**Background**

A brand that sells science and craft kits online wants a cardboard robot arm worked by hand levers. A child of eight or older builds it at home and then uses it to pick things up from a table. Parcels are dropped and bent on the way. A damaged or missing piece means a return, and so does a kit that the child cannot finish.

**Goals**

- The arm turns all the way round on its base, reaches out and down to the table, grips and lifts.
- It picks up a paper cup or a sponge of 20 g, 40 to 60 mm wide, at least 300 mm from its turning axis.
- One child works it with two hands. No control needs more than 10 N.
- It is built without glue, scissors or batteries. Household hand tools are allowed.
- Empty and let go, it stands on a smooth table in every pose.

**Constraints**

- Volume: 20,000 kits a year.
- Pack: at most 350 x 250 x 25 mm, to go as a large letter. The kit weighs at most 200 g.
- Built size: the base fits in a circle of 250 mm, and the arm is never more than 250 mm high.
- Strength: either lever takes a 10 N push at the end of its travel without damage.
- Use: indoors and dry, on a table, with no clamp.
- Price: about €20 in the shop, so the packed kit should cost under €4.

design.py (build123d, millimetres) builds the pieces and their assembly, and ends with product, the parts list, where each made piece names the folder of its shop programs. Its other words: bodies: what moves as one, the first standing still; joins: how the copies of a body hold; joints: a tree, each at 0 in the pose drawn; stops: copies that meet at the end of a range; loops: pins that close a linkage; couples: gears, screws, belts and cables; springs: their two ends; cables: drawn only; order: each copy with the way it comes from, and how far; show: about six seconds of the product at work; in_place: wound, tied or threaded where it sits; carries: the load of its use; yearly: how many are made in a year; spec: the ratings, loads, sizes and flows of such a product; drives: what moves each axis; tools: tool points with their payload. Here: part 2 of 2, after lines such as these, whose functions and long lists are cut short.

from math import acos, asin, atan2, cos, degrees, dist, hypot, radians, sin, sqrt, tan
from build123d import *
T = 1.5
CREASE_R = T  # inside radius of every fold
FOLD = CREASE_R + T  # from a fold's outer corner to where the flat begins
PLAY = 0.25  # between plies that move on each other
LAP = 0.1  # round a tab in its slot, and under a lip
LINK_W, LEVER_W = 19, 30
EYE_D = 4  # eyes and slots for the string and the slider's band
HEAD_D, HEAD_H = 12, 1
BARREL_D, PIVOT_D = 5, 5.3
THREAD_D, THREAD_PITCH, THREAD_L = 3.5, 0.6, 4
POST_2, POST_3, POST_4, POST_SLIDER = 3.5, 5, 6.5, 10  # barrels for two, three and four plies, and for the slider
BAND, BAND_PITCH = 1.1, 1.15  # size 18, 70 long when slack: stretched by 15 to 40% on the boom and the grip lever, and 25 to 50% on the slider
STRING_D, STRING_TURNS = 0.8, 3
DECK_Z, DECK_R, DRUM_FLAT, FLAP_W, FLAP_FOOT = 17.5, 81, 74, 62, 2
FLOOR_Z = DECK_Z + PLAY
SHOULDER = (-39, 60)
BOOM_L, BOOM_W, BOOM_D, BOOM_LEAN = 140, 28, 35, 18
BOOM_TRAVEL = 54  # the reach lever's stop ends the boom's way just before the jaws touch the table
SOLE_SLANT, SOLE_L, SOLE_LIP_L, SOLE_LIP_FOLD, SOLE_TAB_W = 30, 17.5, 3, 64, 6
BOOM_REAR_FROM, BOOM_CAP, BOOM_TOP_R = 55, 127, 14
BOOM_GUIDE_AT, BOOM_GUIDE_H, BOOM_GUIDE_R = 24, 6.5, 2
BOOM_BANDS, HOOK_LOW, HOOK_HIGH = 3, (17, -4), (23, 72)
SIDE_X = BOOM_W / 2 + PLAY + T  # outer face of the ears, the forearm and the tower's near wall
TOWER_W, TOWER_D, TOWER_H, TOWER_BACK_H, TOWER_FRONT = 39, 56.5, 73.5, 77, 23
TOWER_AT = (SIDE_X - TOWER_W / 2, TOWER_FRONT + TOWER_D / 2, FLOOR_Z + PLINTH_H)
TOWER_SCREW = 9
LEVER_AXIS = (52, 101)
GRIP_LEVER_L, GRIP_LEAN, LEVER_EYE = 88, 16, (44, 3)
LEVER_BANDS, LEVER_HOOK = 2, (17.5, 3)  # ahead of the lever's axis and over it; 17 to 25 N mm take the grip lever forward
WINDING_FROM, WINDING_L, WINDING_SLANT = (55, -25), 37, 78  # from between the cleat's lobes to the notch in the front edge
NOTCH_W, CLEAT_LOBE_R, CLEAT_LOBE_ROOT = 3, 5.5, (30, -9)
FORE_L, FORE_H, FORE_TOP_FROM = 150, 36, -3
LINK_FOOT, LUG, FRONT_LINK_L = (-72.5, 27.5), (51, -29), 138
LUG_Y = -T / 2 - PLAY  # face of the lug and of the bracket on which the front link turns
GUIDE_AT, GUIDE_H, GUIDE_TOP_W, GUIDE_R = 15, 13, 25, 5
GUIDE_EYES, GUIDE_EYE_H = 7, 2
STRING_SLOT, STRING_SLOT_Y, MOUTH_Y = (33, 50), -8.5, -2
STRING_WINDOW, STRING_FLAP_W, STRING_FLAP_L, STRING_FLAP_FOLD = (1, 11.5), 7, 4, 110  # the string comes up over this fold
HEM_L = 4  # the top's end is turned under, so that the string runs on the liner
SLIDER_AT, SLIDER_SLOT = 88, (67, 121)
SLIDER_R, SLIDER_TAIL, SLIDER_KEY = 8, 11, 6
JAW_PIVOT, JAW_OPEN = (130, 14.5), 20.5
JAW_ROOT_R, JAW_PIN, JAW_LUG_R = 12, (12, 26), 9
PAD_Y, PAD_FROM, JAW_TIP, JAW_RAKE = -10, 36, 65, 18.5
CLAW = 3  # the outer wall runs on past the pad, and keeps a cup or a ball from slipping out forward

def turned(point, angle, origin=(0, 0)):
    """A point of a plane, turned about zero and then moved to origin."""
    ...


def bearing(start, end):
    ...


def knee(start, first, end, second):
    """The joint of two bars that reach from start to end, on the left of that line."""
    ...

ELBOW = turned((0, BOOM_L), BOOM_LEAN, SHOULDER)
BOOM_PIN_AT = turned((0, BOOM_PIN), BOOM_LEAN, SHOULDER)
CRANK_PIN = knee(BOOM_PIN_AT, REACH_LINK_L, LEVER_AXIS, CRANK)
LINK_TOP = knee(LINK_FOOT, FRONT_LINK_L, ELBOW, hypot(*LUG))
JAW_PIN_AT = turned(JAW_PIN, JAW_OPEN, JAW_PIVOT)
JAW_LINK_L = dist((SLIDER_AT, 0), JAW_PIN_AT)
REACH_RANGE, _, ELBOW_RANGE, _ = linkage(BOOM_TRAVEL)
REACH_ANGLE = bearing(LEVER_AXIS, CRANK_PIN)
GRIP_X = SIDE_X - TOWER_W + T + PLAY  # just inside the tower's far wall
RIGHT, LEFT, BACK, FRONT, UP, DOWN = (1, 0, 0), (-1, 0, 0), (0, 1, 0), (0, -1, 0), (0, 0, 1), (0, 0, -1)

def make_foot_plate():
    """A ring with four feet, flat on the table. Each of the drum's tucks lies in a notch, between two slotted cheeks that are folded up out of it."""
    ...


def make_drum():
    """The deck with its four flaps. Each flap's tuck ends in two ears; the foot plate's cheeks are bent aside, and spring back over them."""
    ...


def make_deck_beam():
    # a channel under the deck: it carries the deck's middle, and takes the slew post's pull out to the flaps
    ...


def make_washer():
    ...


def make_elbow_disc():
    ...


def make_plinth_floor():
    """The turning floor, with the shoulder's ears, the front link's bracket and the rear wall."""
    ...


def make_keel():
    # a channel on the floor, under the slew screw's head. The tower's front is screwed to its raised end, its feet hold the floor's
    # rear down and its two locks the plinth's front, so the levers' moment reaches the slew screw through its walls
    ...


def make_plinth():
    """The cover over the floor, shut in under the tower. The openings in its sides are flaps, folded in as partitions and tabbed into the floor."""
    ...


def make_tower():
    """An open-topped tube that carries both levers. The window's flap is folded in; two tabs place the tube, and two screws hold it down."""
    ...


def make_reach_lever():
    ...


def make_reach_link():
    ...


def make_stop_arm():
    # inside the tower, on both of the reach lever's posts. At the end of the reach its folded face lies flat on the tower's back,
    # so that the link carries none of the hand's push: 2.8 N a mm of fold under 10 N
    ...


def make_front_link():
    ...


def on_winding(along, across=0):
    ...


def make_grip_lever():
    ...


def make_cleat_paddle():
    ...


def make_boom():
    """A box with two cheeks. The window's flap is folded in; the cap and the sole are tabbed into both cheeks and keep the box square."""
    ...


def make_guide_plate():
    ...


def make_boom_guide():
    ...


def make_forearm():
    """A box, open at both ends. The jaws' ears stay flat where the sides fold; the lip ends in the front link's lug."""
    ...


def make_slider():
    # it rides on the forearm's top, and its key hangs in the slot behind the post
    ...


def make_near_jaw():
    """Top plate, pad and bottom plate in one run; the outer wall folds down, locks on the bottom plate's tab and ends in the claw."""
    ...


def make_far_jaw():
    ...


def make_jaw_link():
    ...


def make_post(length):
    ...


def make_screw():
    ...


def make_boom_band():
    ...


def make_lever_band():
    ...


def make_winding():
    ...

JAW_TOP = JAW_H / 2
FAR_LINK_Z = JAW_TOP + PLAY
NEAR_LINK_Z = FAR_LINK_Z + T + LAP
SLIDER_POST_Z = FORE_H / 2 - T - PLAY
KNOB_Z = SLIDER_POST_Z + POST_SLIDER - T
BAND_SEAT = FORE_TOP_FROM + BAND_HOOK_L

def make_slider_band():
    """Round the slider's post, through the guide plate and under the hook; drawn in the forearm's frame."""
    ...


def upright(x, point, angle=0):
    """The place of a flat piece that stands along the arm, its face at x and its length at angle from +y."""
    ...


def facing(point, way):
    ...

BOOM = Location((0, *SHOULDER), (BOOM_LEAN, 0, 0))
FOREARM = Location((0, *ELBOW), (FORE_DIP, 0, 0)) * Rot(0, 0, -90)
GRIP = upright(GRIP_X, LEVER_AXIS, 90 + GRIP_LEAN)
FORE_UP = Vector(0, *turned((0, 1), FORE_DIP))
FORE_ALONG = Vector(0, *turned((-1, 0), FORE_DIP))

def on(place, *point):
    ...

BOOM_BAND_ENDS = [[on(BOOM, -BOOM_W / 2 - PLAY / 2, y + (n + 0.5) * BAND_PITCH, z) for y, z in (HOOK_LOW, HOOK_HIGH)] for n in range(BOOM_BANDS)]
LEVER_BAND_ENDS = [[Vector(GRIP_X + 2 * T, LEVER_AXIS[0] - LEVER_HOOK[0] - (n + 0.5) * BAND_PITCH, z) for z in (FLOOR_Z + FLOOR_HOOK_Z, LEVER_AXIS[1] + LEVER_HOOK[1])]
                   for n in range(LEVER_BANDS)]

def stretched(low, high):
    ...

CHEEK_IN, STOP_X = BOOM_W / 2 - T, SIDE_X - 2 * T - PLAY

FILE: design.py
PIVOTS = [
    ("slew", "base", Vector(0, 0, DECK_Z - 2 * T), Vector(UP), POST_4),
    ("tower front", "plinth", Vector(TOWER_AT[0], TOWER_FRONT + 2 * T, TOWER_AT[2] + TOWER_SCREW), Vector(FRONT), POST_2),
    ("tower rear", "plinth", Vector(0, TOWER_FRONT + TOWER_D - T, TOWER_AT[2] + TOWER_SCREW), Vector(BACK), POST_2),
    ("near shoulder", "boom", Vector(CHEEK_IN, *SHOULDER), Vector(RIGHT), POST_2),
    ("far shoulder", "boom", Vector(-CHEEK_IN, *SHOULDER), Vector(LEFT), POST_2),
    ("near elbow", "boom", Vector(CHEEK_IN, *ELBOW), Vector(RIGHT), POST_4),
    ("far elbow", "boom", Vector(-CHEEK_IN, *ELBOW), Vector(LEFT), POST_4),
    ("link foot", "plinth", Vector(LUG_Y - T, *LINK_FOOT), Vector(RIGHT), POST_2),
    ("link top", "forearm", Vector(LUG_Y - T, *LINK_TOP), Vector(RIGHT), POST_2),
    ("boom pin", "boom", Vector(CHEEK_IN, *BOOM_PIN_AT), Vector(RIGHT), POST_2),
    ("reach lever", "plinth", Vector(STOP_X, *LEVER_AXIS), Vector(RIGHT), POST_4),
    ("crank pin", "reach lever", Vector(STOP_X, *CRANK_PIN), Vector(RIGHT), POST_4),
    ("grip lever", "plinth", Vector(GRIP_X + 3 * T, *LEVER_AXIS), Vector(LEFT), POST_4),
    *[(f"{name} jaw {level}", "forearm", on(FOREARM, JAW_PIVOT[0], side * JAW_PIVOT[1], up * (FORE_H / 2 - T)), FORE_UP * up, POST_2)
      for name, side in (("near", 1), ("far", -1)) for level, up in (("top", 1), ("bottom", -1))],
    ("near jaw pin", "near jaw", on(FOREARM, *JAW_PIN_AT, JAW_TOP - T), FORE_UP, POST_3),
    ("far jaw pin", "far jaw", on(FOREARM, JAW_PIN_AT[0], -JAW_PIN_AT[1], JAW_TOP - T), FORE_UP, POST_2),
    ("slider", "slider", on(FOREARM, SLIDER_AT, 0, SLIDER_POST_Z), FORE_UP, POST_SLIDER),
]
POST_NAMES = {POST_2: "Short post", POST_3: "Middle post", POST_4: "Long post", POST_SLIDER: "Slider post"}


def posts(length):
    post = make_post(length)
    return [facing(seat, -way) * post for _, _, seat, way, barrel in PIVOTS if barrel == length]


if __name__ == "__main__":
    washer, disc, screw = make_washer(), make_elbow_disc(), make_screw()
    boom_band, lever_band = make_boom_band(), make_lever_band()
    reach_lever, grip_lever, jaw_link = make_reach_lever(), make_grip_lever(), make_jaw_link()
    jaw_link_angle = bearing((SLIDER_AT, 0), JAW_PIN_AT)
    assembly = Compound(children=[
        Location((0, 0, 0)) * make_foot_plate(),  # Foot plate-1
        Location((0, 0, 0)) * make_drum(),  # Drum-1
        Location((0, 0, 0)) * make_deck_beam(),  # Deck beam-1
        Location((0, 0, FLOOR_Z)) * make_plinth_floor(),  # Plinth floor-1
        Location((0, 0, FLOOR_Z)) * make_keel(),  # Keel-1
        Location((0, 0, FLOOR_Z)) * make_plinth(),  # Plinth-1
        Location(TOWER_AT) * make_tower(),  # Tower-1
        *[upright(SIDE_X + PLAY + ply * T, LEVER_AXIS, REACH_ANGLE) * reach_lever for ply in (0, 1)],  # Reach lever
        upright(STOP_X, LEVER_AXIS, REACH_ANGLE) * make_stop_arm(),  # Stop arm-1
        upright(SIDE_X - T, BOOM_PIN_AT, bearing(BOOM_PIN_AT, CRANK_PIN)) * make_reach_link(),  # Reach link-1
        GRIP * make_cleat_paddle(),  # Cleat paddle-1
        *[GRIP * Pos(0, 0, ply * T) * grip_lever for ply in (1, 2)],  # Grip lever
        GRIP * Location((*on_winding(0, STRING_TURNS * STRING_D / 2), 1.5 * T), (0, 0, WINDING_SLANT)) * Rot(90, 0, 0) * make_winding(),  # String winding-1
        *[stretched(*ends) * lever_band for ends in LEVER_BAND_ENDS],  # Lever band
        BOOM * make_boom(),  # Boom-1
        BOOM * Location((0, -BOOM_D / 2, BOOM_GUIDE_AT), (0, 0, 180)) * make_boom_guide(),  # Boom guide-1
        *[stretched(*ends) * boom_band for ends in BOOM_BAND_ENDS],  # Boom band
        upright(-T / 2, LINK_FOOT, bearing(LINK_FOOT, LINK_TOP)) * make_front_link(),  # Front link-1
        FOREARM * make_forearm(),  # Forearm-1
        FOREARM * Location(Plane((GUIDE_AT, 0, FORE_H / 2), BACK, RIGHT)) * make_guide_plate(),  # Guide plate-1
        *[upright(x, ELBOW) * disc for x in (SIDE_X, SIDE_X + T, -SIDE_X - T, -SIDE_X - 2 * T)],  # Elbow disc
        FOREARM * Location((*JAW_PIVOT, 0), (0, 0, JAW_OPEN)) * make_near_jaw(),  # Near jaw-1
        FOREARM * Location((JAW_PIVOT[0], -JAW_PIVOT[1], 0), (0, 0, -JAW_OPEN)) * make_far_jaw(),  # Far jaw-1
        FOREARM * Pos(*JAW_PIN_AT, JAW_TOP) * washer,  # Washer-1
        FOREARM * Pos(SLIDER_AT, 0, JAW_TOP - T) * make_slider(),  # Slider-1
        FOREARM * Pos(SLIDER_AT, 0, NEAR_LINK_Z) * Rot(0, 0, jaw_link_angle) * jaw_link,  # Jaw link-1
        FOREARM * Pos(SLIDER_AT, 0, FAR_LINK_Z + T) * Rot(180, 0, jaw_link_angle) * jaw_link,  # Jaw link-2
        FOREARM * Pos(SLIDER_AT, 0, KNOB_Z) * washer,  # Washer-2
        FOREARM * make_slider_band(),  # Slider band-1
        *posts(POST_2),  # Short post
        *posts(POST_3),  # Middle post
        *posts(POST_4),  # Long post
        *posts(POST_SLIDER),  # Slider post
        *[facing(seat + way * barrel, way) * screw for _, _, seat, way, barrel in PIVOTS],  # Screw
    ])


def slider_for(swing):
    """The slider's travel for the jaws' swing inward."""
    x, y = turned(JAW_PIN, JAW_OPEN - swing, JAW_PIVOT)
    return x - sqrt(JAW_LINK_L**2 - y**2) - SLIDER_AT


CLAW_TIP = turned((-CLAW, T), 90 + JAW_RAKE, (JAW_TIP, PAD_Y))
JAW_SHUT = JAW_OPEN + bearing((0, 0), CLAW_TIP) + degrees(asin(JAW_PIVOT[1] / hypot(*CLAW_TIP)))
SLIDER_RANGE = [SLIDER_SLOT[0] + SLIDER_TAIL - SLIDER_AT, slider_for(JAW_SHUT)]
WIDEST_PIN = knee((SLIDER_AT + SLIDER_RANGE[0], 0), JAW_LINK_L, JAW_PIVOT, hypot(*JAW_PIN))
JAW_RANGE = [bearing(JAW_PIVOT, JAW_PIN_AT) - bearing(JAW_PIVOT, WIDEST_PIN), JAW_SHUT]
STRING_RATIO = 0.65  # mm of string for a degree of the grip lever

POST_OF = {name: f"{POST_NAMES[barrel]}-{[p[4] for p in PIVOTS[:n + 1]].count(barrel)}" for n, (name, _, _, _, barrel) in enumerate(PIVOTS)}
SCREW_OF = {pivot[0]: f"Screw-{n + 1}" for n, pivot in enumerate(PIVOTS)}
BOOM_BACK = Vector(0, *turned((1, 0), BOOM_LEAN))
BOOM_BAND_NAMES = [f"Boom band-{n + 1}" for n in range(BOOM_BANDS)]
LEVER_BAND_NAMES = [f"Lever band-{n + 1}" for n in range(LEVER_BANDS)]


def fittings(body):
    return [names[name] for name, owner, *_ in PIVOTS if owner == body for names in (POST_OF, SCREW_OF)]


def put(copy, way, travel):
    return {"put": [copy], "from": way, "travel": travel}


def screwed(name, *way_out):
    """The post goes in from the inside, along way_out backward; the screw follows from the outside."""
    _, _, _, way, barrel = next(pivot for pivot in PIVOTS if pivot[0] == name)
    post = {"put": [POST_OF[name]], "path": [way * -(barrel + 0.3), *way_out]} if way_out else put(POST_OF[name], -way, 40)
    return [post, put(SCREW_OF[name], way, 30)]


def hinge(name, on_body, moves, at, axis=RIGHT, **more):
    return {"name": name, "type": "hinge", "on": on_body, "moves": moves, "at": at, "axis": axis, **more}


def thread(male, start, end):
    return [{"male": male, "d": THREAD_D, "pitch": THREAD_PITCH, "from": [0, 0, start], "to": [0, 0, end]}]


STRING_X, STRING_OFF = -GUIDE_EYES, STRING_D / 2 + LAP


def string_turn(body, across, centre, *angles, radius=FOLD + STRING_OFF):
    """Points and directions of the string where it turns round a fold, in the side view of the boom or the forearm."""
    place = (lambda p: on(BOOM, across, *p)) if body == "boom" else (lambda p: on(FOREARM, p[0], across, p[1]))
    ahead = 90 if angles[-1] > angles[0] else -90
    return [[body, place(turned((radius, 0), angle, centre)), place(turned((1, 0), angle + ahead)) - place((0, 0))] for angle in angles]


EYE_WAY = bearing(on_winding(0), LEVER_EYE)
SOLE_FOLD = (FOLD - BOOM_D / 2, FOLD)
LIP_FOLD_AT, LIP_WAY = turned((SOLE_L, 0), -SOLE_SLANT, SOLE_FOLD), SOLE_LIP_FOLD - SOLE_SLANT
BOARD = ["Foot plate", "Drum", "Deck beam", "Washer", "Plinth floor", "Keel", "Plinth", "Tower", "Reach lever", "Stop arm", "Reach link", "Cleat paddle", "Grip lever",
         "Boom", "Boom guide", "Front link", "Forearm", "Guide plate", "Elbow disc", "Near jaw", "Far jaw", "Slider", "Jaw link"]
SOLID_CARD = ["Deck beam", "Keel"]  # 1050 g/m2, grey inside, for the push on the levers; all other board is E flute, 450 g/m2
RUBBER_BAND = {"bought": "rubber band size 18, 70 x 1.1 x 1.1", "material": "rubber NR", "finish": "#e8861a rubber", "grams": 0.16}

product = {
    "name": "Cardboard lever-operated robot arm",
    "yearly": 20000,
    "pieces": {
        **{name: {"folder": name.lower().replace(" ", "_"), "material": "card", "finish": "white card", "inside": "#8c8c88 card" if name in SOLID_CARD else "#b07840 card"} for name in BOARD},
        **{name: {"bought": f"PP binding post 5 x {length}, M3.5", "material": "PP", "finish": "#e4e4e8 plastic", "threads": thread(False, -length, HEAD_H)} for length, name in POST_NAMES.items()},
        "Screw": {"bought": "PP binding screw M3.5 x 4", "material": "PP", "finish": "#e4e4e8 plastic", "threads": thread(True, 0, -THREAD_L)},
        "Boom band": RUBBER_BAND,
        "Lever band": RUBBER_BAND,
        "Slider band": RUBBER_BAND,
        # one string: this is its end on the lever, and the rest of it is the cable
        "String winding": {"bought": "polyester string 0.8, its end wound three times", "material": "fabric", "finish": "#2aa9c0 fabric", "grams": 0.1},
    },
    "bodies": {
        "base": ["Foot plate-1", "Drum-1", "Deck beam-1", *fittings("base")],
        "plinth": ["Plinth floor-1", "Keel-1", "Plinth-1", "Tower-1", *LEVER_BAND_NAMES, *fittings("plinth")],
        "reach lever": ["Reach lever-1", "Reach lever-2", "Stop arm-1", *fittings("reach lever")],
        "reach link": ["Reach link-1"],
        "grip lever": ["Grip lever-1", "Grip lever-2", "Cleat paddle-1", "String winding-1"],
        "boom": ["Boom-1", "Boom guide-1", *BOOM_BAND_NAMES, *fittings("boom")],
        "front link": ["Front link-1"],
        "forearm": ["Forearm-1", "Guide plate-1", "Slider band-1", *[f"Elbow disc-{n}" for n in (1, 2, 3, 4)], *fittings("forearm")],
        "slider": ["Slider-1", "Washer-2", *fittings("slider")],
        "near jaw": ["Near jaw-1", "Washer-1", *fittings("near jaw")],
        "far jaw": ["Far jaw-1", *fittings("far jaw")],
        "near jaw link": ["Jaw link-1"],
        "far jaw link": ["Jaw link-2"],
    },
    # The foot plate's cheeks spring over the drum's ears. The plinth comes down 2 to the rear, with its partitions and the floor's
    # rear wall bent aside on their creases, and springs forward under the keel's hooks; the tower then keeps it there.
    # Each guide's creased tongue is held straight to pass its slit, and folds again behind the wall, where a finger presses it home
    "joins": [
        ["Drum-1", "Foot plate-1", "snap"],
        ["Plinth-1", "Keel-1", "snap"],
        ["Boom guide-1", "Boom-1", "snap"],
        ["Guide plate-1", "Forearm-1", "snap"],
        *[["String winding-1", ply, "tie"] for ply in ("Cleat paddle-1", "Grip lever-1", "Grip lever-2")],
    ],
    "joints": [
        hinge("slew", "base", "plinth", (0, 0, DECK_Z), UP),
        hinge("shoulder", "plinth", "boom", (0, *SHOULDER), range=[0, BOOM_TRAVEL], holds_by="hand"),
        hinge("elbow", "boom", "forearm", (0, *ELBOW), range=[ELBOW_RANGE, 0]),
        hinge("reach", "plinth", "reach lever", (SIDE_X, *LEVER_AXIS), range=[0, REACH_RANGE], holds_by="hand"),
        hinge("crank pin", "reach lever", "reach link", (SIDE_X, *CRANK_PIN)),
        hinge("link foot", "plinth", "front link", (0, *LINK_FOOT)),
        hinge("grip", "plinth", "grip lever", (GRIP_X, *LEVER_AXIS), LEFT, range=[travel / STRING_RATIO for travel in SLIDER_RANGE], holds_by="hand"),
        {"name": "slider", "type": "slide", "on": "forearm", "moves": "slider", "at": on(FOREARM, SLIDER_AT, 0, FORE_H / 2), "axis": FORE_ALONG, "range": SLIDER_RANGE},
        hinge("near jaw", "forearm", "near jaw", on(FOREARM, *JAW_PIVOT, 0), -FORE_UP, range=JAW_RANGE),
        hinge("far jaw", "forearm", "far jaw", on(FOREARM, JAW_PIVOT[0], -JAW_PIVOT[1], 0), FORE_UP, range=JAW_RANGE),
        hinge("near jaw link", "slider", "near jaw link", on(FOREARM, SLIDER_AT, 0, NEAR_LINK_Z + T / 2), FORE_UP),
        hinge("far jaw link", "slider", "far jaw link", on(FOREARM, SLIDER_AT, 0, FAR_LINK_Z + T / 2), FORE_UP),
    ],
    "loops": [
        {"between": ["reach link", "boom"], "at": (BOOM_W / 2, *BOOM_PIN_AT), "axis": RIGHT},
        {"between": ["front link", "forearm"], "at": (0, *LINK_TOP), "axis": RIGHT},
        {"between": ["near jaw link", "near jaw"], "at": on(FOREARM, *JAW_PIN_AT, NEAR_LINK_Z), "axis": FORE_UP},
        {"between": ["far jaw link", "far jaw"], "at": on(FOREARM, JAW_PIN_AT[0], -JAW_PIN_AT[1], FAR_LINK_Z), "axis": FORE_UP},
    ],
    # The string only pulls, and slides through 390 degrees where the jaws pick up. At a friction of 0.3 the paddle takes 3 N empty,
    # and 5 to 8 N to hold 20 g, with the thumb braced on the tower. Its travel is 0.6 to 0.7 mm a degree, and shifts by 2.3 mm with the reach
    "couples": [{"follows": "slider", "drive": "grip", "ratio": STRING_RATIO, "cable": True}],
    "stops": [
        {"joint": "shoulder", "at": 0, "between": ["Reach link-1", "Tower-1"]},
        {"joint": "shoulder", "at": BOOM_TRAVEL, "between": ["Stop arm-1", "Tower-1"]},
        # here the string goes slack, and the lever falls a little further, onto the tower's front wall
        {"joint": "grip", "at": SLIDER_RANGE[0] / STRING_RATIO, "between": ["Slider-1", "Forearm-1"]},
        {"joint": "grip", "at": SLIDER_RANGE[1] / STRING_RATIO, "between": ["Near jaw-1", "Far jaw-1"]},
    ],
    "springs": [
        *[{"copy": name, "from": ["plinth", low], "to": ["boom", high]} for name, (low, high) in zip(BOOM_BAND_NAMES, BOOM_BAND_ENDS)],
        *[{"copy": name, "from": ["plinth", low], "to": ["grip lever", high]} for name, (low, high) in zip(LEVER_BAND_NAMES, LEVER_BAND_ENDS)],
        {"copy": "Slider band-1", "from": ["forearm", on(FOREARM, BAND_SEAT, GUIDE_EYES, FORE_H / 2)], "to": ["slider", on(FOREARM, SLIDER_AT + BARREL_D / 2, 0, KNOB_Z - BAND)]},
    ],
    # No electrics: the hand is the only drive, and the string the only cable
    "cables": [{"d": STRING_D, "finish": "#2aa9c0 fabric", "through": [
        ["grip lever", on(GRIP, *on_winding(0, NOTCH_W / 2), 3 * T + STRING_OFF)],
        *[["grip lever", on(GRIP, *turned((along, 0), EYE_WAY, LEVER_EYE), z), on(GRIP, *turned((1, 0), EYE_WAY), 0) - GRIP.position]
          for along, z in ((-EYE_D, 3 * T + STRING_OFF), (EYE_D, -STRING_OFF))],  # through the lever's eye
        ["boom", on(BOOM, STRING_X, *turned((SOLE_LIP_L + FOLD, -FOLD - STRING_OFF), LIP_WAY, LIP_FOLD_AT)), (0, *turned((-1, 0), BOOM_LEAN + LIP_WAY))],  # through the fence's eye
        *string_turn("boom", STRING_X, LIP_FOLD_AT, LIP_WAY - 90, -90, -SOLE_SLANT - 90),  # under the boom's sole
        *string_turn("boom", STRING_X, SOLE_FOLD, -SOLE_SLANT - 90, -180),
        *string_turn("boom", STRING_X, (FOLD - BOOM_D / 2, BOOM_CAP - FOLD), 180, 160),  # up through its guide and over the cap's fold
        *string_turn("forearm", STRING_X, (STRING_WINDOW[1], FORE_H / 2 - FOLD), 190, 140, 90),  # out of the top and through the guide plate
        *string_turn("forearm", STRING_SLOT_Y, (STRING_SLOT[0], FORE_H / 2 - FOLD), 90, 80),  # down the slot
        *string_turn("forearm", STRING_SLOT_Y, (STRING_SLOT[1], FORE_H / 2 + CREASE_R), -100, -92),
        *string_turn("forearm", MOUTH_Y, (FORE_L - FOLD - HEM_L, FORE_H / 2 - FOLD), -92, -90),
        *string_turn("forearm", MOUTH_Y, (FORE_L - FOLD, FORE_H / 2 - FOLD), -90, -30, 30, 85),  # round the mouth's hem
        *[["slider", on(FOREARM, SLIDER_AT + x, 0, NEAR_LINK_Z + T + STRING_OFF), -FORE_ALONG] for x in (LINK_W, BARREL_D / 2)],  # knotted round the slider's post
    ]}],
    "order": [
        put("Foot plate-1", UP, 10),
        {"group": "deck", "steps": [put("Drum-1", UP, 10), put("Plinth floor-1", UP, 20), put("Keel-1", UP, 50), put("Deck beam-1", DOWN, 50), *screwed("slew")]},
        put("@deck", UP, 50),  # its flaps are then folded down, and their ears locked in the foot plate's cheeks
        put("Plinth-1", UP, 80),
        put("Tower-1", UP, 40),
        *screwed("tower front", (0, 20, 0), (0, 0, 90)),
        *screwed("tower rear", (0, -10, 0), (0, 0, 90)),
        {"group": "boom", "steps": [put("Boom-1", UP, 10), put("Boom guide-1", -BOOM_BACK, 20)]},
        put("@boom", UP, 80),
        *screwed("near shoulder", (0, 20, 40), (0, 25, 0), (0, 0, 160)),
        *screwed("far shoulder", (6, 0, 0), (0, 20, 40), (0, 25, 0), (0, 0, 160)),
        {"group": "forearm", "steps": [put("Forearm-1", UP, 10), put("Guide plate-1", FORE_UP, 20)]},
        put("@forearm", FORE_UP, 60),
        *[put(f"Elbow disc-{n}", way, 20) for n, way in ((1, RIGHT), (2, RIGHT), (3, LEFT), (4, LEFT))],
        *screwed("near elbow", (0, 50, 0)),
        *screwed("far elbow", (0, 50, 0)),
        put("Stop arm-1", UP, 80),
        put("Reach link-1", RIGHT, 30),
        *screwed("boom pin", (-6, 0, 0), BOOM_BACK * -30, (40, 0, 0)),
        put("Reach lever-1", RIGHT, 30),
        put("Reach lever-2", RIGHT, 30),
        *screwed("reach lever", (0, 0, 120)),
        *screwed("crank pin"),
        put("Front link-1", RIGHT, 60),
        *screwed("link foot", (0, -40, 0)),
        *screwed("link top"),
        {"group": "grip lever", "steps": [put("Cleat paddle-1", RIGHT, 10), put("Grip lever-1", RIGHT, 10), put("Grip lever-2", RIGHT, 10)]},
        put("@grip lever", UP, 60),
        *screwed("grip lever", (0, 0, 120)),
        put("Near jaw-1", FORE_ALONG, 80),
        put("Far jaw-1", FORE_ALONG, 80),
        *[step for name, side in (("near", 1), ("far", -1)) for level in ("top", "bottom") for step in screwed(f"{name} jaw {level}", (side * 70, 0, 0))],
        put("Slider-1", FORE_UP, 20),
        put("Jaw link-2", FORE_UP, 20),
        put("Washer-1", FORE_UP, 20),
        put("Jaw link-1", FORE_UP, 20),
        *screwed("near jaw pin", (40, 0, 0)),
        *screwed("far jaw pin", (-40, 0, 0)),
        put("Washer-2", FORE_UP, 20),
        *screwed("slider", FORE_UP * -6, FORE_ALONG * 130),
        {"put": ["Slider band-1"], "in_place": "threaded"},
        *[{"put": [name], "in_place": "opened"} for name in BOOM_BAND_NAMES + LEVER_BAND_NAMES],
        {"put": ["String winding-1"], "in_place": "wound"},  # last, with the jaws wide open: this sets the string's length
    ],
    "drives": [],
    # Left alone, it stands in every pose with 5 g (all in solid card: 9 g). With 20 g far out the hands steady it: one holds the reach lever
    # back with 0.4 N (all in solid card: 0.9 N), and the one that grips rests on the tower
    "tools": [{"on": "Near jaw-1", "at": on(FOREARM, JAW_PIVOT[0] + (PAD_FROM + JAW_TIP) / 2, 0, 0), "payload_kg": 0.02}],
    "show": [
        {"move": {"grip": -12}, "seconds": 0.6},
        {"move": {"shoulder": 52}, "seconds": 1.2},
        {"move": {"grip": 11}, "seconds": 0.7},
        {"move": {"shoulder": 0}, "seconds": 1},
        {"move": {"slew": 70}, "seconds": 1},
        {"move": {"shoulder": 52}, "seconds": 0.9},
        {"move": {"grip": -12}, "seconds": 0.6},
    ],
    "carries": [{"on": ["Near jaw-1", "Far jaw-1"], "newtons": 0.2}],
    "spec": {
        "grams": 155,
        # for a hand that is braced on the tower, and to be tested with only the feet held down:
        # there keel and deck beam bear an estimated 16 N in solid card, and would bear 7 N in E flute
        "loads": [{"joint": "grip", "newtons": 10}, {"joint": "reach", "newtons": 10}],
        "work": [{"drive": "reach", "by": "finger", "out": "shoulder", "travel": BOOM_TRAVEL},
                 {"drive": "grip", "by": "finger", "out": "near jaw", "travel": 40, "newtons": 20}],
    },
}
